**Background**
Line builders who equip vehicle-body shops and foundries order handling cells under framework contracts. One robot has to serve several machines in a row, so they need a six-axis arm that travels on a floor track. A stopped cell halts the line, and their own mechanics do the repairs. About 200 sets a year are expected. It is a middle-priced capital machine: cost counts, but not before uptime.

**Goals**
- Carry 300 kg at the tool flange, with a reach of 2,496 mm to the wrist centre, in any direction round the arm.
- 8 m track, with at least 6.2 m of travel at 1.75 m/s or more.
- At least 90°/s on the three main axes and 100°/s on the wrist axes.
- Guide the user's tool lines along the arm to the flange.
- Any motor can be changed on site without taking the arm apart.

**Constraints**
- Tool face to ISO 9409-1, 160 mm circle, M10 threads.
- The track and its supply lines fit a floor strip of 9 x 1.7 m. The concrete may be 12 mm out of level.
- At most 4.3 t complete, without cabinet and load.
- The track and the three main axes must be halted at the ends of their travel from full speed, with the rated load and the drive still pushing, without help from the control.
- Supply: 400 V three-phase, 13.5 kW, from a separate cabinet.
- Dust, weld spatter and splashed coolant: IP65.
- The maker is a general machine builder with machining, turning, gear cutting, sheet-metal and welding shops, moulding and board assembly. Iron and light-alloy foundries, forges, platers and drive makers supply it.

---

**What the load asks**

The worst pose is the arm stretched level. The flange then stands 350 + 1,150 cos 5° + 1,000 + 240 = 2,736 mm from the column's axis.

- Payload about A2: 2.94 kN x 2.39 m = 7.0 kNm. With the links it comes to about 11.8 kNm.
- Payload about A3: 2.94 x 1.24 = 3.65 kNm. With wrist and forearm it is about 4.7 kNm (estimate).
- Payload about A5: 2.94 x 0.24 = 0.71 kNm.

**A straight 8 m bed on an uneven floor**

1. *Four cast modules of 2 m.* One welded bed would need an 8 m milling machine and long transport. At 800 modules a year a pattern pays. The module is a ribbed ductile-iron shell, because a solid bed of its outline would weigh 8 t.
2. *Rails across the joints.* Hardened rails of 120 x 20 mm are set off by 375 mm from the module joints and bridge them. Rails and rack are pushed against a milled rib, which lines them up sideways; only the rack's joints need a gauge.
3. *Levelling.* Each of the 16 feet has a plate with a jack screw, which can drop 10 mm or rise 5. Shoes and bars are welded to it once the beam is level.
4. *Rack and pinion.* A 50 mm screw 7 m long whirls at about 120 rpm; with a lead of 40 mm it would have to run at 2,940. A 24-tooth pinion on a rack of 12.5 mm pitch has no such limit.
5. *Rollers above and below the rail.* The stretched arm and payload tip the carriage with about 14 kNm. The moving weight of 18 kN, at half the roller track of 0.39 m, holds back only 7. So each corner has a load roller, a counter roller and a side roller.

**Keeping weight off the elbow**

6. *Wrist motors behind the elbow.* At the wrist, three motors of 12 kg would add 0.35 kNm to A3, which has only about 0.2 to spare. Behind the elbow they act as a counterweight. The price is three concentric shafts, spur stages of two to one, and mitre gears.
7. *Aluminium forearm, iron elsewhere.* The A356 forearm has a 12 mm wall. A3's whole peak of 12 kNm on its thinnest tube, about 400 cm³, gives 30 MPa. Column, link arm, base, carriage and wrist housings are ductile iron.
8. *Counterbalance on A2.* Without it A2 needs a reducer for 11.8 kNm. A 63/36 mm cylinder at 200 bar pulls 2,100 mm² x 20 MPa = 42 kN on a lever of up to 213 mm. The drive is left with 6.0 kNm at most.

**Two motor sizes for seven axes**

9. Track and A1 to A3 share a 32 Nm motor; the wrist axes share one of 12 Nm. Both may turn at 4,500 rpm. The angular-contact bearings in each cycloidal reducer also carry the joint.

| Axis | Static need | Reducer, rated | Motor x ratio | Speed | Motor rpm |
|---|---|---|---|---|---|
| A1 | none, inertia only | 5.5 kNm | 32 x 241 = 7.7 | 105°/s | 4,220 |
| A2 | 6.0 kNm | 7.0 | 32 x 249 = 8.0 | 101 | 4,190 |
| A3 | 4.7 | 4.9 | 32 x 236 = 7.6 | 107 | 4,210 |
| A4 | 0.8 | 1.6 | 12 x 202 = 2.4 | 122 | 4,110 |
| A5 | 0.8 | 1.6 | 12 x 222 = 2.7 | 113 | 4,180 |
| A6 | small | 1.0 | 12 x 150 = 1.8 | 175 | 4,380 |

The track drive is rated at 4.5 kN, or 2.4 m/s² on 1,850 kg. At 1.96 m/s its motor turns at 3,920 rpm.

**Stopping a runaway**

10. *Track.* At the motor's top speed of 2.25 m/s, 1,850 kg bring 4.7 kJ. Rotor and drive raise that to 6.4. Two hydraulic absorbers of 7 kJ meet milled 42CrMo4 stops.
11. *Arm.* An absorber like the track's is 210 mm long, and no joint has room for it. Crushable buffers take the energy once and are then changed: up to 9.2 kJ on A1, 9.1 on A2 and 4.4 on A3. A1's buffer slides on two rods, so that the axis can pass 180°.

**Lines through turning joints**

12. An energy chain beside the beam brings four cables to sealed plugs on the base. A support roller carries its long upper run. The harness rises through the hollow A1, loops to the link arm, runs inside it and crosses A3 in an arch. One sealed board in the base reads all seven resolvers, so a single data cable is enough.
13. The tool's lines run in a corrugated hose outside the arm, parted on the forearm so that the front section can be changed with the tool.

**Making**

- Beam, carriage, base, column, link arm, forearm, wrist body and swing housing: sand cast with 2 to 3 mm of stock on faces, then milled and drilled in jigs.
- Spur gears: 16MnCr5, turned, hobbed, case-hardened and ground in the bore.
- Guide rails and drive shafts: sawn from hardened, ground stock. Hose posts, holder rod and rod clamp: sawn from aluminium bar and extrusion. Short shafts, pins, bushes, cable tube and tool flange: turned.
- Motor plate, wrist cover, clamp rings, end stops, thrust block and trailing stops: milled.
- Floor plates, hood, lid, chain tray, brackets, wipers and felts: laser-cut, and folded where needed. Levelling plates: plasma-cut.
- Tread plates: punched and embossed. Wrist collar: moulded in TPU.
- Bought: motors, reducers, track gearbox, rack and its pinion, rollers, absorbers, buffers, counterbalance, mitre gears, chain, hose and connectors.

**Assembly and service**

1. Anchor the floor plates, set and level the modules, then weld the feet.
2. Fit rails and rack. Run the carriage on from one end, then add stops, track drive and energy chain.
3. Join base, A1 reducer and column, and lower them onto the carriage.
4. Add the A2 reducer, motors, link arm and the counterbalance, which is charged once it is pinned on.
5. Build the forearm aside and hang it on the link arm. Screw on the bare wrist body while a straight driver still reaches its screws, then build the wrist on it.
6. Fit cables and hoses, fill oil and grease, and zero each axis with its gauge cartridge.

Every arm motor draws out with its pinion or input gear. The axis must be propped first, because its brake is in the motor. A prop from below can't hold A2: without payload the links pull down with 11.8 - 7.0 = 4.8 kNm, while the counterbalance lifts with 42 kN x 0.20 m = 8.4. A2 needs a bolted lock that holds both ways; its seats on the castings have to be worked out.

**Check against the brief**

| Target | Verdict |
|---|---|
| 300 kg at the flange | Sized for it with the load's centre on the flange face; A3 is the tightest, an estimated 4.7 of 4.9 kNm, so this is to be tested |
| Reach 2,496 mm, all round | Met; 350 + 1,150 cos 5° + 1,001, A1 ±185° |
| Travel 6.2 m at 1.75 m/s | Met: 6.9 m, 1.96 m/s |
| 90 and 100°/s | The ratios give at least 101 and 113. With full load to be tested: A2 may need 6.0 kNm x 1.76 rad/s = 10.6 kW for about a second, from a motor rated at 6.6; its maker has to confirm this, or A2 needs a stronger one |
| Floor strip 9 x 1.7 m | Met: 8.14 x about 1.45 m |
| 12 mm out of level | Met: 15 mm of adjustment |
| 4.3 t | Met: 3.72 t |
| Tool face | Met: eleven M10 threads on a 160 mm circle, recess 100 mm |
| Tool lines | Met: NW70 hose in five clamps and a holder at the flange; the hose narrows the wrist's ranges |
| Motor change | Met for A1 and A3 to A6, with the axis propped; missed for A2, whose lock has to be worked out; to be tested for the track motor, whose clamp screw lies under the base |
| Stops | Track: 6.4 of 7 kJ, to be tested. A1: 6.8 + 2.1 = 8.9 of 9.2 kJ at 105°/s, but 9.8 at the motor's 4,500 rpm, so it needs a bigger buffer. A2 and A3: their energy has to be worked out, then tested |
| 13.5 kW | To be tested; the motors' ratings add up to 35 kW, so the control has to hold the cabinet's whole draw to 13.5, a limit not yet set up |
| IP65 | To be tested on the enclosures; rack and pinion are open and need a cover, which isn't in the model yet |
| Cost | Not costed |

**What stays open**

- A load centre 100 mm beyond the flange adds 0.29 kNm to A3 and takes it past its rating. Until A3 has a stronger reducer, long tools must carry less; the buyer is still to be asked about that.
- A full crash may yield the inside corners of the stop lugs. An unloaded arm stops harder and can overload the reducer. The lugs need stronger corners, and the overload has to be worked out. After any crash, lugs and reducer are inspected, the buffer is changed and the axis is zeroed. A1's buffer is shut in between base and column, so to change it the column must be lifted off the base, until the base is given an opening for it.

**What can still let the arm swing or fall**

If the counterbalance loses pressure, A2 is over its rated torque, and its brake holds 48 N m x 249 = 12.0 kNm against 11.8, with almost nothing left to stop a falling arm. So the gauge on its barrel has a contact in the stop circuit, which halts the arm by its drives and only then closes the brakes and cuts the amplifiers; A2's drive can give 17 kNm for a moment. The contact is set just below the pressure with the arm upright, where it is lowest. A2 still needs a stronger brake; its torque has to be worked out, and the motor may grow longer.

The model that follows has neither this brake nor the lock for A2. Both needs are missed, and they hold up its release.

design.py (build123d, millimetres) builds the pieces and their assembly, and ends with product, the parts list, where each made piece names the folder of its shop programs. Its other words: bodies: what moves as one, the first standing still; joins: how the copies of a body hold; joints: a tree, each at 0 in the pose drawn; loops: pins that close a linkage; couples: gears, screws, belts and cables; cables: drawn only; order: each copy with the way it comes from, and how far; show: about six seconds of the product at work; stands: false if it is held, hung or bolted down; mounted: what a wall, door or bench holds; bends: pressed aside as the other moves; yearly: how many are made in a year; spec: the ratings, loads, sizes and flows of such a product; drives: what moves each axis; tools: tool points with their payload. Part 1 of 6:

FILE: design.py
"""Six-axis arm for 300 kg, reach 2,496 mm, on an 8 m floor track."""
import math
from collections import namedtuple
from functools import cache

from build123d import *


# ---------------------------------------------------------------- axes and pose
SEAT_Z = 555
A2_OUT, A2_UP, LINK_LENGTH, FORE_LENGTH, FORE_DROP, FLANGE_OUT = 350, 675, 1150, 1000, 41, 240
POSE = {"track": 1190, "A1": 61, "A2": -5, "A3": 0, "A4": -8, "A5": 0, "A6": 0}
LIMITS = {"track": (-3450, 3450), "A1": (-185, 185), "A2": (-140, -5), "A3": (-120, 155),
          "A4": (-350, 350), "A5": (-122.5, 122.5), "A6": (-350, 350)}


CARRIAGE = Pos(POSE["track"], 0, 0)
BASE = CARRIAGE * Pos(0, 0, SEAT_Z)
COLUMN = BASE * Rot(0, 0, POSE["A1"] - 90)
LINK = COLUMN * Pos(A2_OUT, 0, A2_UP) * Rot(0, POSE["A2"], 0)
FORE = LINK * Pos(LINK_LENGTH, 0, 0) * Rot(0, POSE["A3"], 0)
WRIST = FORE * Pos(FORE_LENGTH, 0, -FORE_DROP) * Rot(POSE["A4"], 0, 0)
SWING = WRIST * Rot(0, POSE["A5"], 0)
TOOL = SWING * Rot(POSE["A6"], 0, 0)

# ---------------------------------------------------------------- standards and fits
PITCH = {3: 0.5, 4: 0.7, 5: 0.8, 6: 1, 8: 1.25, 10: 1.5, 12: 1.75, 16: 2, 20: 2.5, 24: 3}
TAP_DRILL = {3: 2.5, 4: 3.3, 5: 4.2, 6: 5, 8: 6.8, 10: 8.5, 12: 10.2, 16: 14, 20: 17.5, 24: 21}
CLEAR = {3: 3.4, 4: 4.5, 5: 5.5, 6: 6.6, 8: 9, 10: 11, 12: 13.5, 16: 17.5, 20: 22, 24: 26}
CAP_HEAD = {3: (5.5, 2.5), 4: (7, 3), 5: (8.5, 4), 6: (10, 5), 8: (13, 6), 10: (16, 8), 12: (18, 10), 16: (24, 14)}
HEX_HEAD = {12: (18, 7.5), 16: (24, 10), 20: (30, 12.5), 24: (36, 15), 30: (46, 18.7)}
STOCK = 3  # on cast faces that are machined
SLIP, TIGHT_FIT, SHRINK_FIT, KEYED_FIT, BEARING_FIT = 0.06, 0.08, 0.04, 0.03, 0.02
FINE_PITCH = 1.5
LEAD_IN, EDGE_BREAK = 0.8, 0.3
SHIM = 1  # a pack of shims, picked at assembly
LONG_GAUGE, SHORT_GAUGE, GAUGE_GAP = 75, 25, 2  # zeroing cartridges: from seat to tip, and from the tip to the face of the notch

# Crash buffers crush at an even force and are changed after a crash
A2_BUFFER, A3_BUFFER = (54, 58), (50, 34)  # diameter, length

# ---------------------------------------------------------------- features
WAYS = {"+X": (1, 0, 0), "-X": (-1, 0, 0), "+Y": (0, 1, 0), "-Y": (0, -1, 0), "+Z": (0, 0, 1), "-Z": (0, 0, -1)}
ADD, CUT, KEEP = Mode.ADD, Mode.SUBTRACT, Mode.INTERSECT

# A Seat is round and a Pad is oblong; both have their floor at "at" and open toward "up". A Hole has its mouth there.
# A fit has a lead-in at its mouth: so wide, and at so many degrees to its axis.
Seat = namedtuple("Seat", "at up d depth inner fit lead", defaults=(STOCK + 1, 0, False, (LEAD_IN, 45)))
Pad = namedtuple("Pad", "at up w h depth r", defaults=(STOCK + 1, 10))
Hole = namedtuple("Hole", "at up d depth kind", defaults=("drill",))
# A Back is the far side of a flange, faced in to d by a disc cutter, through sweep degrees each way.
Back = namedtuple("Back", "at up d sweep disc wide", defaults=(180, 80, 5))
# A BackSpot is a spot face at the far end of a bore, cut by a disc cutter that has passed through it.
BackSpot = namedtuple("BackSpot", "at up d bore wide", defaults=(5,))


def way(up):
    return Vector(WAYS.get(up, up)).normalized()


def facing(at, up="+Z", x=None):
    """The place whose z points along up."""
    x = x or ((0, 1, 0) if up in ("+X", "-X") else (1, 0, 0) if up in WAYS else None)
    return Plane(origin=at, x_dir=x, z_dir=way(up)).location


def polar(r, angle, centre=(0, 0)):
    return centre[0] + r * math.cos(math.radians(angle)), centre[1] + r * math.sin(math.radians(angle))


def around(count, first=0):
    return [first + 360 * k / count for k in range(count)]


def bolt_circle(place, pcd, angles):
    return [place * Pos(*polar(pcd / 2, a)) for a in angles]


def hole_circle(at, up, pcd, angles, d, depth, kind="drill"):
    return [Hole(tuple(p.position), up, d, depth, kind) for p in bolt_circle(facing(at, up), pcd, angles)]


def mouths(frame, holes, lift=0):
    """The places of screws in these holes, lift above their mouths."""
    return [frame * facing(h.at, h.up) * Pos(0, 0, lift) for h in holes]


def spot_faces(holes, d, depth):
    return [Seat(h.at, h.up, d, depth) for h in holes]


def back_spots(holes, d, wall):
    return [BackSpot(tuple(Vector(h.at) - way(h.up) * wall), h.up, d, h.d) for h in holes]


def lead_length(lead):
    return lead[0] / math.tan(math.radians(lead[1]))


def bores(holes):
    return [Seat(tuple(Vector(h.at) - way(h.up) * h.depth), h.up, h.d, h.depth, 0, True) for h in holes]


def counterbores(holes, d, depth):
    return [Hole(tuple(Vector(h.at) + way(h.up) * depth), h.up, d, depth, "flat") for h in holes]


def gauge_holes(tip, up, through):
    """The seat of a long zeroing cartridge whose pin rests at tip."""
    seat = tuple(Vector(tip) + way(up) * LONG_GAUGE)
    return [Hole(seat, up, 10, 22, "tap"), Hole(seat, up, TAP_DRILL[10], through)]


def gauge_notch(at, up):
    return Hole(at, up, 6, 1)


def thread_pitch(hole):
    return FINE_PITCH if hole.kind == "fine" else PITCH[hole.d]


def drill_size(hole):
    return {"tap": TAP_DRILL.get(hole.d), "fine": hole.d - FINE_PITCH, "ream": hole.d - (0.2 if hole.d <= 13 else 0.5)}.get(hole.kind, hole.d)


def drilled_depth(hole):
    return hole.depth + (2.5 * thread_pitch(hole) if hole.kind in ("tap", "fine") else 0)


def outline(points, r=0):
    """A face through corners (x, y) or (x, y, radius)."""
    corners = []
    for before, here, after in zip(points[-1:] + points[:-1], points, points[1:] + points[:1]):
        p, radius = Vector(here[:2]), here[2] if len(here) > 2 else r
        a, b = (Vector(before[:2]) - p).normalized(), (Vector(after[:2]) - p).normalized()
        half = math.radians(a.get_angle(b)) / 2
        run = radius / math.tan(half)
        corners.append((p + a * run, p + (a + b).normalized() * (radius / math.sin(half) - radius), p + b * run) if radius else (p,))
    edges = []
    for here, after in zip(corners, corners[1:] + corners[:1]):
        if len(here) == 3:
            edges.append(Edge.make_three_point_arc(*here))
        if (after[0] - here[-1]).length > 1e-6:
            edges.append(Edge.make_line(here[-1], after[0]))
    face = Face(Wire(edges))
    return face if face.normal_at().Z > 0 else -face


def oblong(x0, x1, y0, y1, r=0):
    return outline([(x0, y0), (x1, y0), (x1, y1), (x0, y1)], r)


def mirrored(half):
    """Corners of the right half, and of its mirror image."""
    return half + [(-p[0], *p[1:]) for p in half[::-1] if p[0]]


def belt_line(x0, r0, x1, r1, waist=None):
    """Two circles on the x axis, joined by tangents, or by hollow arcs of radius waist."""
    if waist:
        cx = (x0 + x1) / 2 + ((r0 + waist) ** 2 - (r1 + waist) ** 2) / (2 * (x1 - x0))
        centre = Vector(cx, math.sqrt((r0 + waist) ** 2 - (cx - x0) ** 2))
        a, b = (Vector(x, 0) + (centre - Vector(x, 0)).normalized() * r for x, r in ((x0, r0), (x1, r1)))
        side = Edge.make_three_point_arc(a, centre - Vector(0, waist), b)
    else:
        angle = math.degrees(math.acos((r0 - r1) / (x1 - x0)))
        a, b = Vector(polar(r0, angle, (x0, 0))), Vector(polar(r1, angle, (x1, 0)))
        side = Edge.make_line(a, b)
    return Face(Wire([Edge.make_three_point_arc(a, (x0 - r0, 0), (a.X, -a.Y)), side.mirror(Plane.XZ),
                      Edge.make_three_point_arc((b.X, -b.Y), (x1 + r1, 0), b), side]))


def slab(face, axis, start, end, edge=0, draft=0, place=Location(), mode=ADD):
    """Extrudes a sketch along X (sketch: y, z), Y (x, z) or Z (x, y), and rounds both its rims by edge."""
    plane = {"X": Plane.YZ.offset(start), "Y": Plane.XZ.offset(-start), "Z": Plane.XY.offset(start)}[axis]
    along = way("+" + axis)
    with BuildPart(mode=Mode.PRIVATE) as feature:
        sketch = plane * face
        sketch = sketch if sketch.normal_at().dot(along) * (end - start) > 0 else -sketch
        extrude(sketch, abs(end - start), taper=draft)
        if edge:
            ends = feature.faces().sort_by(Axis((0, 0, 0), along))
            fillet(ends[0].edges() + ends[-1].edges(), edge)
    add(feature.part.solid().move(place), mode=mode, clean=False)


def block(x0, x1, y0, y1, z0, z1, r=0, place=Location(), mode=ADD):
    """A box with all its edges rounded by r."""
    with BuildPart(mode=Mode.PRIVATE) as feature:
        with Locations(((x0 + x1) / 2, (y0 + y1) / 2, (z0 + z1) / 2)):
            Box(abs(x1 - x0), abs(y1 - y0), abs(z1 - z0))
        if r:
            fillet(feature.edges(), r)
    add(feature.part.solid().move(place), mode=mode, clean=False)


def turned(profile, *places, mode=ADD):
    """Revolves corners (r, z) or (r, z, radius) about the z of each place."""
    with BuildPart(mode=Mode.PRIVATE) as feature:
        revolve(Plane.XZ * outline(profile), Axis.Z)
    add([place * feature.part for place in places or [Location()]], mode=mode, clean=False)


def sleeve(d, z0, z1, bore=0, c=0):
    """The profile of a disc or tube, with chamfers c."""
    r, b = d / 2, bore / 2
    if not c:
        return [(b, z0), (r, z0), (r, z1), (b, z1)]
    inside = [(b + c, z1), (b, z1 - c), (b, z0 + c), (b + c, z0)] if b else [(0, z1), (0, z0)]
    return [(r - c, z0), (r, z0 + c), (r, z1 - c), (r - c, z1)] + inside


def flow(rows, wall=0, steps=14, mode=ADD):
    """Lofts along X through rows (x, y0, y1, z0, z1, corner radius), set in by wall."""
    rates = [[(v - u) / (b[0] - a[0]) for u, v in zip(a, b)] for a, b in zip(rows, rows[1:])]
    slopes = [rates[0], *([2 * p * q / (p + q) if p * q > 0 else 0 for p, q in zip(a, b)] for a, b in zip(rates, rates[1:])), rates[-1]]
    sections = []
    for i in range(steps + 1):
        x = rows[0][0] + (rows[-1][0] - rows[0][0]) * i / steps
        k = max(n for n, row in enumerate(rows[:-1]) if row[0] <= x)
        h = rows[k + 1][0] - rows[k][0]
        t = (x - rows[k][0]) / h
        _, y0, y1, z0, z1, r = ((1 + 2 * t) * (1 - t) ** 2 * a + t * (1 - t) ** 2 * h * p + t * t * (3 - 2 * t) * b + t * t * (t - 1) * h * q
                                for a, b, p, q in zip(rows[k], rows[k + 1], slopes[k], slopes[k + 1]))
        r = min(r, (y1 - y0) / 2 - 2, (z1 - z0) / 2 - 2)
        sections.append(Plane.YZ.offset(x) * oblong(y0 + wall, y1 - wall, z0 + wall, z1 - wall, r - wall))
    loft(sections, mode=mode)


def cutter(cut):
    if isinstance(cut, Pad):
        return Solid.extrude(oblong(-cut.w / 2, cut.w / 2, -cut.h / 2, cut.h / 2, cut.r), (0, 0, cut.depth))
    if isinstance(cut, Back):
        section = Rot(0, 0, -cut.sweep) * (Plane.XZ * outline(sleeve(cut.d + 2 * cut.disc, -cut.wide, 0, cut.d)))
        ends = [Pos(*polar((cut.d + cut.disc) / 2, s * cut.sweep), -cut.wide) * Solid.make_cylinder(cut.disc / 2 - 0.01, cut.wide) for s in SIDES]
        ring = Solid.revolve(section, 2 * cut.sweep, Axis.Z)
        return ring.fuse(*ends) if cut.sweep < 180 else ring
    if isinstance(cut, Seat):
        r, inner = cut.d / 2, cut.inner / 2
        mouth = [(r, cut.depth - lead_length(cut.lead)), (r + cut.lead[0], cut.depth)] if cut.fit else [(r, cut.depth)]
        profile = [(inner, 0), (r, 0), *mouth, (inner, cut.depth)]
    elif isinstance(cut, BackSpot):
        profile = sleeve(cut.d, -cut.wide, 0)
    else:
        r, depth = drill_size(cut) / 2, drilled_depth(cut)
        steps = dict.fromkeys([(r, -depth), (r, -cut.depth), (cut.d / 2, -cut.depth)])
        profile = [(0, -depth - (cut.kind != "flat") * 0.6 * r), *steps, (cut.d / 2, 0), (0, 0)]
    return Solid.revolve(Plane.XZ * outline(profile), 360, Axis.Z)


def machine(cuts):
    """Takes the seats, pads and holes off the part."""
    add([cutter(cut).locate(facing(cut.at, cut.up)) for cut in cuts], mode=CUT, clean=False)


def machined(casting, cuts):
    with BuildPart() as part:
        add(casting)
        machine(cuts)
    return part.part


SIDES = (1, -1)
CORNERS = [(sx, sy) for sx in SIDES for sy in SIDES]

# ---------------------------------------------------------------- bought drives: built for this robot, sizes estimated
# A reducer's z = 0 is its output face, and its motor side is +z. case, output: (circle, angles, screw).
Reducer = namedtuple("Reducer", "flange pilot length flange_z case carrier output bore shaft ratio kg")
A1_GEAR = Reducer(474, 410, 118, (22, 48), (446, around(20, 9), 12), 370, (310, around(18, 10), 16), 116, 110, 68, 112)
A2_GEAR = Reducer(404, 340, 140, (30, 60), (374, around(24, 7.5), 16), 290, (236, around(18, 10), 16), 60, 56, 249, 98)
A3_GEAR = Reducer(326, 280, 114, (27, 50), (303, around(24, 7.5), 12), 240, (190, around(15, 12), 16), 45, 30, 236, 52)
A4_GEAR = Reducer(228, 186, 76, (16, 34), (208, around(16, 11.25), 8), 160,
                  (138, [a + b for a in (0, 92, 180, 268) for b in range(-24, 25, 16)], 10), 52, 56, 101, 14)
A5_GEAR = Reducer(228, 186, 76, (57, 76), (208, around(16, 11.25), 8), 160, (142, [s * a for s in SIDES for a in range(42, 123, 16)], 10), 44, 28, 111, 15)
A6_GEAR = Reducer(224, 186, 76, (16, 34), (205, around(16, 11.25), 8), 160, (124, [a + b for a in (0, 120, 240) for b in range(-40, 41, 16)], 8), 34, 15, 75, 14)
# The input gears of A2 and A3 are centred among their crank gears by ball bearings 6006 and 61905 in the carriers: bore, outside, width, z.
# These two cases fit their bores closely; the motor's pilot has the play to follow the bearing, and its screws are tightened last.
A2_PILOT_BEARING, A3_PILOT_BEARING = (30, 55, 13, 101), (25, 42, 9, 86)
GEARS = {"A1": A1_GEAR, "A2": A2_GEAR, "A3": A3_GEAR, "A4": A4_GEAR, "A5": A5_GEAR, "A6": A6_GEAR}
WRIST_SPIGOT, SPIGOT_HIGH, DOWEL_R, DOWEL_D = 88, 6, 54, 8  # centre and clock the wrist body on the carriers of A4 and A5

# A motor's z = 0 is its flange face, and its shaft points to -z.
Motor = namedtuple("Motor", "side length pilot pcd screw flange shaft shoulder reach key rotor kg")
BIG_MOTOR = Motor(190, 320, 180, 215, 12, 16, 32, 8, 58, 10, 112, 30)  # flange FF215 of IEC 60072
SMALL_MOTOR = Motor(126, 245, 110, 130, 8, 12, 24, 28, 88, 8, 76, 12)  # flange FF130, with a long shaft made to order
MOTOR_SCREWS = around(4, 45)

# ---------------------------------------------------------------- track
MODULE, MODULES = 2000, (-3000, -1000, 1000, 3000)
RAIL_TOP, RAIL_THICK, RAIL_EDGE, RAIL_WIDE, RAIL_BOLT_Y, BOLT_PITCH = 270, 20, 410, 120, 335, 125
BEAM_TOP, BEAM_HALF, BEAM_SOLE, BEAM_END = RAIL_TOP - RAIL_THICK, 372, 60, 997
CUP_X, CUP_Y, CUP_FLOOR, FOOT_BOLT_Y, LUG_Y, LUG_FACE = 893, 380, 85, 418, 445, 87
BEAM_DRAFT, BEAM_BAYS, LUG_TOPS = 1.2, (-740, -247, 247, 740), {1: LUG_FACE + 2, -1: 110}
RACK_LENGTH, RACK_SIDE, RACK_Y, RACK_PITCH = 1000, 50, -260, 12.5
RACK_MODULE, RACK_BOLT_Y = RACK_PITCH / math.pi, RACK_Y - 6
RACK_LINE = RACK_Y + RACK_SIDE / 2 - RACK_MODULE
RAIL_BOLT_X = [BOLT_PITCH * (k - 7.5) for k in range(16)]
DATUM_RIB = (RACK_SIDE / 2 - RACK_Y, RAIL_EDGE - RAIL_WIDE)  # left standing between the seats: rack and rails are pushed against its flanks
TREAD_SIZE, TREAD_Y, TREAD_THICK = (1984, 426), -13, 3
TREAD_SCREWS = [(x, y) for x in (-960, 960) for y in (-200, 200)]


def beam_side(up, out=0):
    """The y and z of a point so far up the beam's drafted rear side, and so far out from it."""
    return polar(out, BEAM_DRAFT, polar(up, 90 + BEAM_DRAFT, (BEAM_HALF, BEAM_SOLE - STOCK)))


BEAM_RAIL_HOLES = [Hole((x, s * RAIL_BOLT_Y, BEAM_TOP), "+Z", 20, 33, "tap") for s in SIDES for x in RAIL_BOLT_X]
BEAM_RACK_HOLES = [Hole((x, RACK_BOLT_Y, BEAM_TOP), "+Z", 12, 32, "tap") for x in RAIL_BOLT_X]
BEAM_TREAD_HOLES = [Hole((x, y + TREAD_Y, BEAM_TOP), "+Z", 6, 15, "tap") for x, y in TREAD_SCREWS]
BEAM_FOOT_HOLES = [Hole((sx * CUP_X, sy * FOOT_BOLT_Y, CUP_FLOOR), "+Z", 24, 32) for sx, sy in CORNERS]
BEAM_LUG_HOLES = [Hole((-MODULE / 2, s * LUG_Y, 108), "+Z", 20, 26) for s in SIDES]
BEAM_EARTH_HOLE = Hole((-700, *beam_side(55)), (0, *polar(1, BEAM_DRAFT)), 6, 18, "tap")
SUPPORT_SCREWS_UP = (34, 86)  # the chain's support is screwed into the middle cross rib, below the carriage's rollers
BEAM_SUPPORT_HOLES = [Hole((0, *beam_side(up)), BEAM_EARTH_HOLE.up, 8, 16, "tap") for up in SUPPORT_SCREWS_UP]
BEAM_CUTS = [*[Pad((sx * 908, sy * 420, BEAM_SOLE), "-Z", 274, 170) for sx, sy in CORNERS],
             *[Seat((-MODULE / 2, s * LUG_Y, LUG_FACE), "-Z", 72, 27) for s in SIDES], *[Seat((MODULE / 2, s * LUG_Y, LUG_FACE), "+Z", 72) for s in SIDES],
             *[Pad((0, s * (y0 + y1) / 2, BEAM_TOP), "+Z", MODULE + 20, y1 - y0) for s in SIDES for y0, y1 in ((225, DATUM_RIB[0]), (DATUM_RIB[1], 374))],
             *BEAM_RAIL_HOLES, *BEAM_RACK_HOLES, *BEAM_TREAD_HOLES,
             *spot_faces(BEAM_FOOT_HOLES, 46, 4), *BEAM_FOOT_HOLES, *spot_faces(BEAM_LUG_HOLES, 40, 4), *BEAM_LUG_HOLES,
             *[Hole((MODULE / 2, s * LUG_Y, LUG_FACE), "+Z", 16, 32, "tap") for s in SIDES], BEAM_EARTH_HOLE, *BEAM_SUPPORT_HOLES]


@cache
def beam_casting():
    sole = BEAM_SOLE - STOCK
    with BuildPart() as cup:
        turned([(0, sole), (88, sole), (85, 175), (69, 175), (66, CUP_FLOOR + 2, 4), (0, CUP_FLOOR + 2)], Pos(0, CUP_Y))
        slab(outline([(362, 50), (480, 50), (480, 128), (362, 164)]), "X", -100, 100, mode=KEEP)
        fillet(cup.faces().sort_by(Axis.Z)[-1].edges().filter_by(GeomType.LINE, reverse=True), 5)
    with BuildPart() as beam:
        slab(oblong(-BEAM_END, BEAM_END, -BEAM_HALF, BEAM_HALF, 4), "Z", sole, BEAM_TOP + STOCK, draft=BEAM_DRAFT)
        slab(outline(mirrored([(229, BEAM_TOP), (235, BEAM_TOP + 6)])), "X", -MODULE, MODULE, mode=CUT)
        for s in SIDES:  # the bead along each lower edge
            slab(outline([(s * 360, sole), (s * 388, sole), (s * 387, 68, 6), (s * 360, 84)]), "X", -815, 815)
            slab(oblong(-710, 710, s * 358, s * 388, 6), "Z", sole, 40, draft=3)
        for sx, sy in CORNERS:
            add(Pos(sx * CUP_X, 0) * Rot(0, 0, 90 - 90 * sy) * cup.part)
            slab(outline([(-46, -30), (32, -32, 31), (32, 32, 31), (-46, 30)]), "Z", sole, LUG_TOPS[sx], draft=2,
                 place=Pos(sx * MODULE / 2, sy * LUG_Y) * Rot(0, 0, math.degrees(math.atan2(sy * (LUG_Y - CUP_Y), sx * (MODULE / 2 - CUP_X)))))
        for x in BEAM_BAYS:  # bays between the cross ribs
            slab(oblong(x - 240, x + 240, -358, 358, 14), "Z", sole, BEAM_TOP - 27, draft=1.5, mode=CUT)
            slab(oblong(x - 232, x + 232, -235, 235, 30), "Z", BEAM_TOP - 28, BEAM_TOP - 12, draft=30, mode=CUT)
        slab(outline(mirrored([(350, sole - 4), (190, 165, 60)])), "X", -MODULE, MODULE, mode=CUT)
        fillet([e for e in beam.edges() for x, y, z in [e @ 0.5] if 368 < abs(y) <= BEAM_HALF and CUP_FLOOR + 1 < z < 175 and abs(abs(x) - CUP_X) < 90], 8)  # roots of the cups
    return beam.part


def make_beam_module():
    return machined(beam_casting(), BEAM_CUTS)


# ---------------------------------------------------------------- carriage
CARRIAGE_END, DECK_Z = 550, 368
Roller = namedtuple("Roller", "d wide collar collar_end thread stud_end")
LOAD_ROLLER, SIDE_ROLLER = Roller(85, 35, 35, 25, 30, 59), Roller(62, 29, 28, 18, 24, 45.5)  # NUKRE85, NUKRE62: their eccentric collars set the play
ROLLER_X, SIDE_ROLLER_X, ROLLER_FACE, ROLLER_WEB = 486, 390, 416, 28
SHELF_Z, WEB_STOCK = 279, 2
BASE_BOLTS = [(sx * x, sy * y) for sx, sy in CORNERS for x, y in ((280, 365), (365, 280))]
BASE_PINS = [(325, 325), (-325, -325)]
PINION_TEETH, TRACK_RATIO = 24, 10
PINION_Y = RACK_LINE + PINION_TEETH * RACK_MODULE / 2
THRUST_Y, STOP_PIN_Z, DECK_UNDER, TUNNEL_X = -306, 323, 346, 188
# A runaway at the motor's top speed, 2.25 m/s, brings 4.7 kJ of 1850 kg and 1.2 of the rotor, and the drive adds 0.55: 6.4 kJ against the 7 of an absorber.
# That is 128 kN over the stroke, or 700 bar on its piston; the stroke ends with all rollers on the rails.
SHOCK_D, SHOCK_PISTON, SHOCK_ROD, SHOCK_FACE, SHOCK_FLANGE, SHOCK_STROKE, SHOCK_CAP = 68, 48, 28, 132, 20, 50, 10
SHOCK_SCREWS, SHOCK_RIB = [(45.5, s * 11) for s in SIDES], (-300, -280)
FELT_TEETH = 18  # the pinion's oiler
FELT_Y = PINION_Y + (PINION_TEETH + FELT_TEETH) * RACK_MODULE / 2
TRACK_GAUGE_AT = (128, 302, RAIL_TOP + GAUGE_GAP)

CARRIAGE_BASE_HOLES = [Hole((x, y, SEAT_Z), "+Z", 24, 62, "tap") for x, y in BASE_BOLTS]
ROLLER_HOLES = [Hole((sx * ROLLER_X, sy * (ROLLER_FACE + ROLLER_WEB), z), "+Y" if sy > 0 else "-Y", LOAD_ROLLER.collar, ROLLER_WEB + 2)
                for z in (RAIL_TOP + LOAD_ROLLER.d / 2, BEAM_TOP - LOAD_ROLLER.d / 2) for sx, sy in CORNERS]
SIDE_ROLLER_HOLES = [Hole((sx * SIDE_ROLLER_X, sy * (RAIL_EDGE + SIDE_ROLLER.d / 2), SHELF_Z + ROLLER_WEB), "+Z", SIDE_ROLLER.collar, ROLLER_WEB + 2) for sx, sy in CORNERS]
GEARBOX_HOLES = [Hole((sx * 105, PINION_Y + sy * 60, DECK_Z), "+Z", 12, 27, "tap") for sx, sy in CORNERS]
THRUST_HOLES = [Hole((s * 103, THRUST_Y, DECK_Z), "+Z", 12, 27, "tap") for s in SIDES]
SHOCK_HOLES = [Hole((s * SHOCK_FACE, y - RAIL_BOLT_Y, STOP_PIN_Z + z), "+X" if s > 0 else "-X", 8, 18, "tap") for s in SIDES for y, z in SHOCK_SCREWS]
OILER_HOLES = [Hole((0, FELT_Y, DECK_UNDER), "-Z", 10, 25, "tap"), Hole((60, 360, DECK_Z - 2), "+Z", 10, 24, "tap")]
TRACK_GAUGE = gauge_holes(TRACK_GAUGE_AT, "+Z", 36)
SKIRT_HOLES = [Hole((x, -445, 318), "-Y", 8, 12, "tap") for x in (-275, -225, 15, 65, 265, 315)]
WIPER_SCREWS = [(392, 306), (412, 306), (436, 262)]
WIPER_HOLES = [Hole((sx * CARRIAGE_END, sy * y, z), "+X" if sx > 0 else "-X", 6, 12, "tap") for sx, sy in CORNERS for y, z in WIPER_SCREWS]
CHAIN_BRACKET_HOLES = [Hole((x, 445, 305), "+Y", 12, 20, "tap") for x in (-90, -10)]
CARRIAGE_CUTS = [*[Pad((sx * 330, sy * 325, SEAT_Z), "+Z", 196, 206) for sx, sy in CORNERS],
                 Pad((0, -217, DECK_Z), "+Z", 280, 250), Seat((0, PINION_Y, DECK_Z - 34), "+Z", 120, 34, 100),
                 *CARRIAGE_BASE_HOLES, *[Hole((x, y, SEAT_Z), "+Z", 20, 30, "ream") for x, y in BASE_PINS],
                 *spot_faces(ROLLER_HOLES, 56, 4), *spot_faces(SIDE_ROLLER_HOLES, 48, 4), *bores(ROLLER_HOLES + SIDE_ROLLER_HOLES),
                 *back_spots(ROLLER_HOLES, 52, ROLLER_WEB), *back_spots(SIDE_ROLLER_HOLES, 42, ROLLER_WEB),  # the studs' shoulders bear here
                 *GEARBOX_HOLES, *THRUST_HOLES, *SHOCK_HOLES, *WIPER_HOLES, *CHAIN_BRACKET_HOLES, *OILER_HOLES, *TRACK_GAUGE, *SKIRT_HOLES,
                 *[Hole((h.at[0], h.at[1] + 2 * way(h.up).Y, RAIL_TOP - RAIL_THICK / 2), h.up, 12, ROLLER_WEB + 3 * WEB_STOCK) for h in ROLLER_HOLES[:4]]]


@cache
def carriage_casting():
    cheek, shelf = ROLLER_FACE - WEB_STOCK, SHELF_Z - WEB_STOCK

    def arch(inset):
        return outline(mirrored([(458 - inset, 80, 14), (496 - inset, 250, 150), (496 - inset, 386 - inset, 55 - inset), (300, 433 - inset, 300), (170, 486 - inset, 420)]))

    def tower(grow):
        return outline([(245 - 2.2 * grow, -415 - grow), (335, -415 - grow), (415 + grow / 2, -325), (415 + grow / 2, 325), (335, 415 + grow), (245 - 2.2 * grow, 415 + grow)], 28)

    with BuildPart() as end:
        extrude(Plane.YZ.offset(CARRIAGE_END - 8) * arch(0), 223, dir=(-217, 0, 50))
        loft([Plane.YZ.offset(CARRIAGE_END - back) * arch(inset) for back, inset in ((8, 0), (4, 2), (1, 6), (0, 10))], ruled=True)
        block(300, 600, -520, 520, 0, 168, mode=CUT)
        loft([Plane.XY.offset(330) * tower(18), Plane.XY.offset(SEAT_Z + STOCK) * tower(0)], ruled=True)
        block(200, 450, -228, 228, SEAT_Z - 12, 600, 10, mode=CUT)
        for s in SIDES:  # bays of the rollers' nuts, between three ribs
            slab(oblong(452, 522, s * (ROLLER_FACE + ROLLER_WEB + WEB_STOCK), s * 560, 10), "Z", 100, 520, mode=CUT)
            slab(oblong(350, 430, s * 404, s * 560, 30), "Z", SHELF_Z + ROLLER_WEB + WEB_STOCK, 520, mode=CUT)
            block(350, 430, s * 380, s * 560, 100, shelf, 5, mode=CUT)
            block(300, 400, s * 380, s * 560, 100, 246, mode=CUT)
    with BuildPart() as room:
        loft([Plane.YZ.offset(x) * outline(mirrored([(386, 290), (386, 398 + lift, 15), (292, 419 + lift, 200), (166, 471 + 0.6 * lift, 400)]))
              for x, lift in ((372, 46), (535, 3))], ruled=True)
        slab(outline([(222, 290), (253, 500, 15), (380, 500), (380, 290)]), "Y", -388, 388)
        for s in SIDES:
            slab(outline([(330, s * 395), (384, s * 335), (384, s * 395)]), "Z", 424, 520, mode=CUT)
        slab(oblong(256, 402, -215, 215, 20), "Z", 440, SEAT_Z - 26, edge=10)
    with BuildPart() as carriage:
        add([end.part, Rot(0, 0, 180) * end.part])
        slab(outline(mirrored([(445, 262, 5), (445, 347, 8), (385, DECK_Z - 2, 30)])), "X", -335, 335)
        slab(oblong(-132, 132, -335, -100, 16), "Z", DECK_Z - 10, DECK_Z + STOCK)
        slab(outline(mirrored([(cheek, 100), (cheek, shelf), (372, shelf), (372, 340, 10)])), "X", -600, 600, mode=CUT)
        for s in SIDES:
            slab(outline(mirrored([(372, 200), (372, 351, 5)])), "X", s * TUNNEL_X, s * 300, mode=CUT)
            slab(outline(mirrored([(372, 200), (372, 346, 10), (0, 480, 1050)])), "X", s * 500, s * 600, mode=CUT)
        for sx, sy in CORNERS:
            block(sx * 439, sx * 533, sy * 350, sy * cheek, 250, 362, 3, mode=CUT)
            turned(sleeve(36, 350, 480), Pos(sx * ROLLER_X, sy * 394), mode=CUT)  # sight hole over the load roller
        add([room.part, Rot(0, 0, 180) * room.part], mode=CUT)
        slab(outline(mirrored([(429, 240), (429, 330, 10), (360, 346)])), "X", -146, 146, mode=CUT)
        block(-115, 15, 415, 440, 285, 335, 5)
        turned(sleeve(112, 300, 400), Pos(0, PINION_Y), mode=CUT)
        block(-150, 150, -50, 330, 290, 410, 30, mode=CUT)  # window under the motor
        for s in SIDES:  # the walls that the shock absorbers bear on
            slab(outline([(-435, 304), (SHOCK_RIB[0] + 6, 304), (SHOCK_RIB[0] + 6, 356), (-395, 356), (-435, 340)]), "X", s * (SHOCK_FACE - 60), s * SHOCK_FACE)
            slab(oblong(-393, -276, 250, 351, 4), "X", s * SHOCK_FACE, s * (TUNNEL_X + 2), mode=CUT)
        slab(outline([(SHOCK_RIB[0], 304), (SHOCK_RIB[1], 304, 6), (SHOCK_RIB[1], 356), (SHOCK_RIB[0], 356)]), "X", -SHOCK_FACE, SHOCK_FACE)
        saddle = SHOCK_D / 2 + 2.5
        slab(outline(mirrored([(saddle, -40), (saddle, saddle, saddle - 1)])), "X", -SHOCK_FACE - 3, SHOCK_FACE + 3, place=Pos(0, -RAIL_BOLT_Y, STOP_PIN_Z), mode=CUT)
        turned(sleeve(15, -40, DECK_UNDER - DECK_Z + 1), *mouths(Location(), THRUST_HOLES), mode=CUT)
        slab(oblong(112, 180, 286, 345, 8), "Z", 314, TRACK_GAUGE[0].at[2])  # lug of the zeroing cartridge
    return carriage.part


def make_carriage():
    return machined(carriage_casting(), CARRIAGE_CUTS)


# ---------------------------------------------------------------- base
BASE_HALF, BASE_FLANGE, A1_FACE, BASE_WEB = 415, 30, 212, 30
TOWER_HALF, TOWER_TOP, TOWER_BACK = 168, 318, 400
# A1's stop is a crash buffer between two plates, which the lug on the reducer's case trails along two rods; it meets the wall at 185.7 degrees.
# At 105 deg/s with the rated load at full reach the axis brings 6.8 kJ, and the drive adds 2.1: the buffer takes 9.2 by crushing 46 mm at 200 kN, and is then changed.
# The lug's tip stays within 8 mm of the buffer's axis, so the rods only guide
STOP_AT, STOP_WAY, STOP_BACK, STOP_ROOF = (287, 253), 147, (352, 366), 296
STOP_ROD_D, STOP_RODS = 20, [(45, s * 26) for s in SIDES]
A1_LUG_R, A1_LUG_WIDE, A1_LUG_Z = 305, 50, (231, 274)
CABLE_TUBE_D, TUBE_SEAL, A1_PILOT = 85, (80, 100, 12), 6
A1_GAUGE_Z, A1_PAD_R, A1_PAD_ANGLE, A1_POST_ANGLE = 356, 256, -45, 135
A1_DRAIN_AT = polar(100, -30)  # through carrier and base, reached by a fork pocket

BASE_FOOT_HOLES = [Hole((x, y, BASE_FLANGE), "+Z", 26, 34) for x, y in BASE_BOLTS]
BASE_GEAR_HOLES = hole_circle((0, 0, A1_FACE - BASE_WEB), "-Z", *A1_GEAR.output[:2], CLEAR[16], BASE_WEB + 1)
LID_HOLES = [Hole((s * 154, y, TOWER_TOP), "+Z", 8, 16, "tap") for s in SIDES for y in (300, 380)]
HOOD_HOLES = [Hole((s * TOWER_HALF, 372, z), "+X" if s > 0 else "-X", 8, 16, "tap") for s in SIDES for z in (170, 270)]
BASE_EARTH_HOLE = Hole((110, STOP_BACK[1], 198), "+Y", 6, 12, "tap")
BASE_PLUG_HOLE = Hole((*A1_DRAIN_AT, A1_FACE - BASE_WEB), "-Z", 16, BASE_WEB + 4, "fine")
A1_GAUGE = gauge_holes((*polar(A1_PAD_R + GAUGE_GAP, A1_POST_ANGLE), A1_GAUGE_Z), (*polar(1, A1_POST_ANGLE), 0), 40)
BASE_CUTS = [*[Pad((sx * 320, sy * 320, 0), "-Z", 214, 214) for sx, sy in CORNERS],
             Seat((0, 0, A1_FACE + A1_PILOT), "+Z", 424, STOCK, 360), Seat((0, 0, A1_FACE), "+Z", A1_GEAR.carrier, A1_PILOT, 60, True),
             Seat((0, 0, A1_FACE - BASE_WEB - 4), "+Z", CABLE_TUBE_D, BASE_WEB + 4, 60, True),
             Pad((0, 335, TOWER_TOP), "+Z", 360, 160),
             *spot_faces(BASE_FOOT_HOLES, 54, 14), *BASE_FOOT_HOLES, *[Hole((sx * BASE_PINS[0][0], sy * BASE_PINS[0][1], 0), "-Z", 20.5, 36) for sx, sy in CORNERS],
             Seat((0, 0, A1_FACE - BASE_WEB), "-Z", A1_GEAR.output[0] + 30, inner=A1_GEAR.output[0] - 30), *BASE_GEAR_HOLES, *LID_HOLES, *HOOD_HOLES,
             *[Hole((s * TOWER_HALF, STOP_AT[0] + y, STOP_AT[1] + z), "+X" if s > 0 else "-X", STOP_ROD_D, 28, "ream") for s in SIDES for y, z in STOP_RODS],
             BASE_EARTH_HOLE, Seat((0, 0, A1_FACE - BASE_WEB), "-Z", CABLE_TUBE_D + 17, inner=60),
             Seat((0, 0, A1_FACE - BASE_WEB + 3), "-Z", CABLE_TUBE_D, 3, 60, True, (1.5, 30)),  # leads the cable tube's O-ring in from below
             *spot_faces([BASE_PLUG_HOLE], 26, 4), BASE_PLUG_HOLE, *A1_GAUGE]


@cache
def base_casting():
    recess = Rot(0, 0, 10)  # midway between two fork pockets
    pilot, rim = A1_GEAR.carrier / 2 - STOCK, A1_FACE + A1_PILOT + STOCK
    with BuildPart() as skirt:
        turned([(0, 12), (438, 12), (346, 194, 30), (208, A1_FACE + 1), (206, rim), (pilot, rim), (pilot, A1_FACE + STOCK), (0, A1_FACE + STOCK)])
        for axis in "XY":
            slab(outline(mirrored([(414, 0), (312, 230)])), axis, -500, 500, mode=KEEP)
        slab(outline(mirrored([(60, -212, 25), (130, -440)])), "Z", 108, 300, edge=12, place=recess, mode=CUT)
    with BuildPart() as room:
        turned([(0, -10), (385, -10), (385, 40), (402, 50), (335, A1_FACE - BASE_WEB - 2, 20), (0, A1_FACE - BASE_WEB - 2)])
        for axis in "XY":
            slab(outline(mirrored([(406, -20), (296, 230)])), axis, -500, 500, mode=KEEP)
        slab(outline(mirrored([(70, -197, 35), (146, -440)])), "Z", 93, 300, edge=20, place=recess, mode=CUT)
    with BuildPart() as base:
        foot = [(sx * x, sy * y) for sx, sy in ((1, 1), (-1, 1), (-1, -1), (1, -1)) for x, y in ((BASE_HALF, 288), (288, BASE_HALF))[::sx * sy]]
        slab(outline(foot, 60), "Z", -STOCK, BASE_FLANGE + 2, edge=3)
        for axis in "XY":
            slab(outline(mirrored([(232, -10), (212, 10)])), axis, -500, 500, mode=CUT)
        add(skirt.part)
        slab(oblong(-TOWER_HALF, TOWER_HALF, 262, TOWER_BACK, 10), "Z", 20, TOWER_TOP + STOCK)
        slab(outline(mirrored([(26, 184), (14, A1_GAUGE_Z + 14, 12)])), "X", 303, A1_PAD_R + GAUGE_GAP + LONG_GAUGE, edge=3,
             place=Rot(0, 0, A1_POST_ANGLE))  # post of the zeroing cartridge
        add(room.part, mode=CUT)
        for angle in (-125, -35, 35, 145):  # fork pockets
            slab(oblong(-108, 108, 104, 172, 26), "X", 290, 460, place=Rot(0, 0, angle), mode=CUT)
        block(-STOP_WAY, STOP_WAY, 240, STOP_BACK[0], 210, STOP_ROOF, 2.5, mode=CUT)  # way of the trailing stop
        block(-STOP_WAY, STOP_WAY, 240, 308, 280, STOP_ROOF + 8, 2.5, mode=CUT)  # here it is lifted over the pilot's rim on its way in
        turned([(250, A1_LUG_Z[0] - 4), (A1_LUG_R + 4, A1_LUG_Z[0] - 4, 4), (A1_LUG_R + 4, A1_LUG_Z[1] + 4, 4), (250, A1_LUG_Z[1] + 4)], mode=CUT)  # way of the lug
        block(-136, 136, STOP_BACK[1], 450, 60, 400, 10, mode=CUT)  # cable way
        block(-140, 140, 236, 450, 56, 186, 12, mode=CUT)
        turned(sleeve(CABLE_TUBE_D - 2 * STOCK, 100, 300), mode=CUT)
    return base.part


def make_base():
    return machined(base_casting(), BASE_CUTS)


# ---------------------------------------------------------------- rotating column
COLUMN_SOLE, COLUMN_DECK = A1_FACE + A1_GEAR.flange_z[1], 405
A1_GEAR_Z = 338  # underside of the centre gear
A1_TEETH, A1_MODULE, A1_MOTOR_ANGLE = (22, 78), 3, 125
A1_MOTOR_AT = (*polar(sum(A1_TEETH) * A1_MODULE / 2, A1_MOTOR_ANGLE), COLUMN_DECK)
A2_FACE = -80
A2_SEAT, A2_MOTOR_Y = A2_FACE + A2_GEAR.flange_z[1], 98
A2_STOP_Y, A2_STOP_ROOT, A2_GAUGE_R, A2_GAUGE_ANGLE = (-128, -72), 130, 235, 30
PIVOT, BALANCER_Y, EYE_WIDE = (-417, 637), -245, 50
PIVOT_D, PIVOT_DEEP = 50, 40  # the pin's socket
COLUMN_POST_AT, POST_SCREWS = (-450, -267, 413), (-38, 38)
A2_STOP_FACE, A2_STOP_Z, A2_STOP_WEB = 382, (404, 466), (190, 376)  # the face that the front buffer meets, and the web to the bowl
REAR_BUFFER_R, REAR_BUFFER_Y, REAR_BUFFER_BACK, A2_OVERRUN = 234, -115, 43, 9
# The link arm halfway through the crush of the rear buffer: the column's flank is recessed for it, and that buffer stands square to it
LINK_BACK = Pos(A2_OUT, 0, A2_UP) * Rot(0, LIMITS["A2"][0] - A2_OVERRUN / 2, 0)
REAR_BUFFER_AT = LINK_BACK * facing((-REAR_BUFFER_BACK, REAR_BUFFER_Y, REAR_BUFFER_R), "+X")
COLUMN_ROWS = [(-430, -178, -70, 562, 703, 40), (-270, -174, 5, 452, 698, 60), (-110, -168, 110, 385, 718, 75),
               (50, -125, 170, 376, 768, 90), (200, -62, 192, 384, 846, 90), (330, -14, 176, 418, 866, 70), (455, -8, 125, 492, 830, 55)]


COLUMN_GEAR_HOLES = hole_circle((0, 0, COLUMN_SOLE), "-Z", *A1_GEAR.case, 24, "tap")
COLUMN_A2_HOLES = hole_circle((A2_OUT, A2_SEAT, A2_UP), "-Y", *A2_GEAR.case, 30, "tap")
A1_MOTOR_HOLES = hole_circle(A1_MOTOR_AT, "+Z", BIG_MOTOR.pcd, around(4, 45 + A1_MOTOR_ANGLE), 12, 22, "tap")
A2_MOTOR_HOLES = hole_circle((A2_OUT, A2_MOTOR_Y, A2_UP), "+Y", BIG_MOTOR.pcd, MOTOR_SCREWS, 12, 22, "tap")
COLUMN_POST_HOLES = [Hole((COLUMN_POST_AT[0] + x, *COLUMN_POST_AT[1:]), "-Y", 8, 22, "tap") for x in POST_SCREWS]
COLUMN_BUFFER_HOLES = [Hole(tuple(REAR_BUFFER_AT.position), tuple(REAR_BUFFER_AT.z_axis.direction), 10, 18, "tap")]
# A1 is filled up to its side plug, which puts its gears 11 deep in oil. A2 has a filler, a drain and a level plug
COLUMN_PLUG_HOLES = [Hole((0, 240, 356), "+Y", 16, 24, "fine"), Hole((A2_OUT, 40, A2_UP + 206), "+Z", 16, 38, "fine"),
                     Hole((A2_OUT + 12, 40, 434), "-Z", 16, 16, "fine"), Hole((A2_OUT + 110, A2_MOTOR_Y, A2_UP + 35), "+Y", 16, 40, "fine")]
A2_DRAIN = COLUMN_PLUG_HOLES[2]._replace(d=14, depth=72, kind="drill")

A2_GAUGE_X, A2_GAUGE_Z = polar(A2_GAUGE_R, A2_GAUGE_ANGLE, (A2_OUT, A2_UP))
A2_GAUGE = gauge_holes((A2_GAUGE_X, A2_STOP_Y[1] + GAUGE_GAP, A2_GAUGE_Z), "+Y", 44)
HARNESS_D, HARNESS_UP, HARNESS_SCREWS = 36, 45, (-32, 32)  # clamps
COLUMN_HARNESS = facing((-402, -130, 460), "+Y", (1, 0, -0.8))
COLUMN_HARNESS_HOLES = [Hole(tuple((COLUMN_HARNESS * Pos(0, y)).position), "+Y", 8, 16, "tap") for y in HARNESS_SCREWS]
PIVOT_SOCKET = Hole((PIVOT[0], BALANCER_Y + EYE_WIDE / 2 + 0.5, PIVOT[1]), "-Y", PIVOT_D, PIVOT_DEEP)
PIVOT_HOLE = Hole(bores([PIVOT_SOCKET])[0].at, "-Y", 24, 44, "tap")
COLUMN_BOX_AT, COLUMN_BOX_SCREWS = (-265, -85, 712), [(s * 67, s * 43) for s in SIDES]
COLUMN_BOX_HOLES = [Hole(tuple(Vector(COLUMN_BOX_AT) + Vector(at)), "+Z", 6, 14, "tap") for at in COLUMN_BOX_SCREWS]
COLUMN_PLUG_SEATS = spot_faces(COLUMN_PLUG_HOLES[:3], 26, 8)
COLUMN_CUTS = [Seat((0, 0, COLUMN_SOLE), "-Z", 496, inner=390), Seat((0, 0, COLUMN_SOLE + 20), "-Z", A1_GEAR.pilot, 20, 370, True),
               Seat((A2_OUT, A2_SEAT, A2_UP), "-Y", A2_GEAR.flange + 2, inner=320), Seat((A2_OUT, A2_SEAT + 20, A2_UP), "-Y", A2_GEAR.pilot, 20, 300, True),
               Pad(COLUMN_POST_AT, "-Y", 124, 56),
               Seat(A1_MOTOR_AT, "+Z", 256, inner=70), Seat((*A1_MOTOR_AT[:2], COLUMN_DECK - 5), "+Z", BIG_MOTOR.pilot, 5, 70, True),
               Seat((0, 0, COLUMN_DECK - TUBE_SEAL[2]), "+Z", TUBE_SEAL[1], TUBE_SEAL[2] + STOCK, 60, True),
               Seat((A2_OUT, A2_MOTOR_Y, A2_UP), "+Y", 256, inner=70), Seat((A2_OUT, A2_MOTOR_Y - 5, A2_UP), "+Y", BIG_MOTOR.pilot, 5, 70, True),
               Seat(PIVOT_SOCKET.at, "-Y", 98), *bores([PIVOT_SOCKET]), PIVOT_HOLE,
               *COLUMN_GEAR_HOLES, *COLUMN_A2_HOLES, *A1_MOTOR_HOLES, *A2_MOTOR_HOLES, *COLUMN_POST_HOLES, *COLUMN_BOX_HOLES,
               *COLUMN_BUFFER_HOLES, *COLUMN_PLUG_SEATS, *COLUMN_PLUG_HOLES, A2_DRAIN, *COLUMN_HARNESS_HOLES, *A2_GAUGE,
               gauge_notch((*polar(A1_PAD_R, A1_PAD_ANGLE), A1_GAUGE_Z), (*polar(1, A1_PAD_ANGLE), 0))]


@cache
def column_casting():
    a2, pivot, motor = facing((A2_OUT, 0, A2_UP), "+Y"), facing((PIVOT[0], 0, PIVOT[1]), "+Y"), Pos(*A1_MOTOR_AT[:2])
    sole, deck, seat = COLUMN_SOLE - STOCK, COLUMN_DECK + STOCK, A2_SEAT - STOCK
    with BuildPart() as bowl:  # round the A2 motor, cut off on the slant
        turned(sleeve(416, seat, 400), a2)
        slab(outline([(100, -100), (600, -100), (600, 105), (100, 325)]), "Z", 400, 950, mode=KEEP)
        fillet(bowl.faces().sort_by(Axis.Y)[-1].edges(), 48)
    with BuildPart() as hollow:
        turned(sleeve(390, A2_MOTOR_Y + 6, 400), a2)
        slab(outline([(100, 0), (600, 0), (600, 89), (100, 309)]), "Z", 400, 950, mode=KEEP)
        add(Pos(0, -15, 0) * bowl.part, mode=KEEP)
    with BuildPart() as room:
        flow(COLUMN_ROWS, 12)
        block(-355, 340, -300, 300, deck + 3, 900, mode=KEEP)
        turned([(0, -80), (226, -80), (226, -10), (206, -10), (206, 400), (0, 400)], a2, mode=CUT)
        turned(sleeve(548, -300, -72), a2, mode=CUT)
        block(100, 532, -300, -79, -100, 196, 30, place=LINK_BACK, mode=CUT)
        turned(sleeve(306, 300, 900), motor, mode=CUT)
    with BuildPart() as column:
        flow(COLUMN_ROWS)
        turned([(0, -300), (262, -300), (262, -86, 20), (214, -70, 8), (214, seat), (0, seat)], a2, mode=CUT)
        block(100, 520, -300, -91, -100, 184, 20, place=LINK_BACK, mode=CUT)
        add(bowl.part)
        turned([(0, sole), (243, sole), (243, 333), (241.5, 336), (243, 339), (243, 366, 6), (234, 376, 10), (226, 408, 40), (120, 440, 200), (0, 440)])
        turned([(0, 350), (70, 350), (156, 385, 40), (156, 560, 7), (0, 560)], motor)
        turned([(0, -205), (45, -205), (66, -192, 6), (66, -62, 14), (0, -62)], pivot)
        turned(sleeve(92, BALANCER_Y + EYE_WIDE / 2 - 2, -190), pivot)
        slab(outline([(-500, 396), (-400, 396), (-290, 520), (-370, 580), (-440, 450), (-500, 432)], 12), "Y", -160, -138, edge=5)  # lug of the hose post
        slab(oblong(-504, -396, 393, 433, 14), "Y", COLUMN_POST_AT[1] - STOCK, -134)
        slab(oblong(-20, 20, -46, 46, 10), "Z", -16, 0, place=COLUMN_HARNESS)
        slab(outline([(A2_STOP_ROOT, 345, 10), (190, 345, 10), (250, 384, 60), *[(A2_STOP_FACE, z) for z in A2_STOP_Z], (290, A2_STOP_Z[1]),
                      (A2_STOP_ROOT, 419, 10)], 7), "Y", *A2_STOP_Y, edge=6)  # A2 stop, rooted in the ring
        slab(outline(mirrored([(30, 204), (13, A2_GAUGE_R + 16, 12)])), "Y", A2_GAUGE[0].at[1] - 36, A2_GAUGE[0].at[1], edge=3,
             place=Pos(A2_OUT, 0, A2_UP) * Rot(0, 90 - A2_GAUGE_ANGLE, 0))  # lug of the zeroing cartridge
        turned([(0, -40), (20, -40), (18, 2, 3), (0, 2)], *mouths(Location(), [A2_DRAIN]))
        slab(outline([(-90, 424), (24, 424, 20), (24, 490), (-12, 490), (-12, 458, 6), (-74, 458), (-90, 436)]), "X", *A2_STOP_WEB)
        boss, high = A2_BUFFER[0] / 2 + 2, A2_BUFFER[1]  # room for the rear buffer, and its boss
        turned([(0, 0), (boss + 4, 0, 3), (boss + 4, high), (0, high)], REAR_BUFFER_AT, mode=CUT)
        turned([(0, -70), (12, -70), (boss, -24, 60), (boss, 0, 2), (0, 0)], REAR_BUFFER_AT)
        slab(oblong(-80, 80, -56, 56, 12), "Z", -34, 0, place=Pos(*COLUMN_BOX_AT))
        slab(outline(mirrored([(45, 225), (45, A1_PAD_R - 5, 5), (14, A1_PAD_R, 60)])), "Z", A1_GAUGE_Z - 8, A1_GAUGE_Z + 8, edge=3,
             place=Rot(0, 0, A1_PAD_ANGLE - 90))  # pad of the A1 gauge notch
        add(room.part, mode=CUT)
        with BuildPart(mode=Mode.PRIVATE) as scallop:  # between the screws
            block(226, 270, -15, 15, 230, 302, 6)
        add([Rot(0, 0, angle) * scallop.part for angle in around(20)], mode=CUT, clean=False)
        turned([(0, 200), (202, 200), (202, COLUMN_SOLE + 18), (208, COLUMN_SOLE + 18), (208, 322), (225, 336, 10), (224, 370, 14), (46, 370), (46, deck), (72, deck), (72, 900), (0, 900)], mode=CUT)
        turned([(0, 360), (42, 360), (42, deck), (141, deck, 6), (141, 900), (0, 900)], motor, mode=CUT)
        turned([(0, -60), (167, -60), (167, A2_SEAT + 18), (173, A2_SEAT + 18), (173, 63), (42, 63), (42, A2_MOTOR_Y + STOCK),
                (156, A2_MOTOR_Y + STOCK, 10), (156, 500), (0, 500)], a2, mode=CUT)
        add(hollow.part, mode=CUT)
        turned(sleeve(PIVOT_D - 2 * STOCK, -300, PIVOT_HOLE.at[1] - STOCK), pivot, mode=CUT)
        turned([(0, -143), (48, -143, 10), (48, 0), (0, 0)], pivot, mode=CUT)
        turned(sleeve(90, -90, 200), facing((-290, 0, 590), "+Y"), mode=CUT)  # harness window
    return column.part


def make_rotating_column():
    return machined(column_casting(), COLUMN_CUTS)


# ---------------------------------------------------------------- link arm
SHOULDER_R, ELBOW_R, WAIST_ARC, LINK_WALL, LINK_WEB = 200, 162, 2950, 15, 30
A3_FACE = -200
BALANCER_EYE, FORK_GAP, FORK_BOSS = (24, 212), 56, 38
LINK_OUTER = [(-230, -160), (125, -394, 200), (930, -350, 900), (1340, -246)]  # plan of the outer face
LINK_INNER = [(1340, -216), (900, -216, 900), (260, -96, 600), (-230, -96)]
LINK_CLAMPS = [(190, -404), (800, -374)]
A3_STOP_X, A3_STOP_ANGLES, A3_STOP_TOP, A3_DRUM_R, A3_GAUGE_Y = (910, 968), (-8, 9), -120, 163, -133
HEEL_Y, HEEL_TOP = (-144, -92), 254  # the face that meets the rear A2 buffer
LINK_HARNESS_AT, LINK_EXIT_AT, EXIT_SCREWS = (40, A2_FACE - LINK_WEB - 2, 0), (600, -148, 0), (-56, 56)

LINK_A2_HOLES = hole_circle((0, A2_FACE - LINK_WEB, 0), "-Y", *A2_GEAR.output[:2], CLEAR[16], LINK_WEB + 1)
LINK_A3_HOLES = hole_circle((LINK_LENGTH, A3_FACE - LINK_WEB, 0), "-Y", *A3_GEAR.output[:2], CLEAR[16], LINK_WEB + 1)
LINK_JACK_HOLES = [hole for x, face, pcd in ((0, A2_FACE, 160), (LINK_LENGTH, A3_FACE, 110))  # to push the link off its reducers
                   for hole in hole_circle((x, face - LINK_WEB - 2, 0), "-Y", pcd, around(3), 8, LINK_WEB, "tap")]
LINK_CLAMP_HOLES = [Hole((x + dx, y, 0), "-Y", 8, 16, "tap") for x, y in LINK_CLAMPS for dx in POST_SCREWS]
LINK_BOSS_HOLES = [Hole((x, y, s * z), "-Y", 10, 14, "tap") for x, y, z in ((300, -390, 78), (445, -383, 78), (770, -367, 58)) for s in SIDES]
LINK_BUFFER_HOLES = [Hole((74, -100, -236), "-X", 10, 18, "tap")]
LINK_RIDGE_HOLES = [Hole((LINK_LENGTH + 179 * x, -238, 179 * z), (x, 0, z), 10, 14, "tap") for x, z in (polar(1, a) for a in (48, 56, 64, -44, -52, -60))]
LINK_EARTH_HOLE = Hole((0, A2_FACE - LINK_WEB - 2, 0), "-Y", 6, 12, "tap")
LINK_PIN_HOLE = Hole((BALANCER_EYE[0], -312, BALANCER_EYE[1]), "-Y", 25, 136, "ream")
LINK_HARNESS_HOLES = [*[Hole((*LINK_HARNESS_AT[:2], z), "-Y", 8, 16, "tap") for z in HARNESS_SCREWS],
                      *[Hole((*LINK_EXIT_AT[:2], z), "+Y", 8, 16, "tap") for z in EXIT_SCREWS]]
A3_GAUGE = gauge_holes((LINK_LENGTH - A3_DRUM_R - GAUGE_GAP, A3_GAUGE_Y, 0), "-X", 60)
A2_NOTCH_X, A2_NOTCH_Z = polar(A2_GAUGE_R, A2_GAUGE_ANGLE - 90)
LINK_CUTS = [Seat((0, A2_FACE + 6, 0), "+Y", 350, inner=270), Seat((0, A2_FACE, 0), "+Y", A2_GEAR.carrier, 6, 150, True),
             Seat((LINK_LENGTH, A3_FACE + 6, 0), "+Y", 282, inner=220), Seat((LINK_LENGTH, A3_FACE, 0), "+Y", A3_GEAR.carrier, 6, 120, True),
             *[Pad((x, y, 0), "-Y", 124, 70) for x, y in LINK_CLAMPS],
             *[Seat((x, face - LINK_WEB, 0), "-Y", gear.output[0] + 27, inner=gear.output[0] - 45) for x, face, gear in ((0, A2_FACE, A2_GEAR), (LINK_LENGTH, A3_FACE, A3_GEAR))],
             *LINK_A2_HOLES, *LINK_A3_HOLES, *LINK_JACK_HOLES, *LINK_CLAMP_HOLES, *LINK_BOSS_HOLES,
             *LINK_RIDGE_HOLES, *LINK_BUFFER_HOLES, *spot_faces([LINK_PIN_HOLE], 34, 50), LINK_PIN_HOLE, LINK_EARTH_HOLE,
             Pad((BALANCER_EYE[0], BALANCER_Y, BALANCER_EYE[1] - 22), "+Z", FORK_BOSS + 26, FORK_GAP, 44),  # the fork's cheeks, to size from the A2 face
             Pad(LINK_EXIT_AT, "+Y", 112, 150), *LINK_HARNESS_HOLES, *A3_GAUGE, gauge_notch((A2_NOTCH_X, A2_STOP_Y[1], A2_NOTCH_Z), "+Y")]
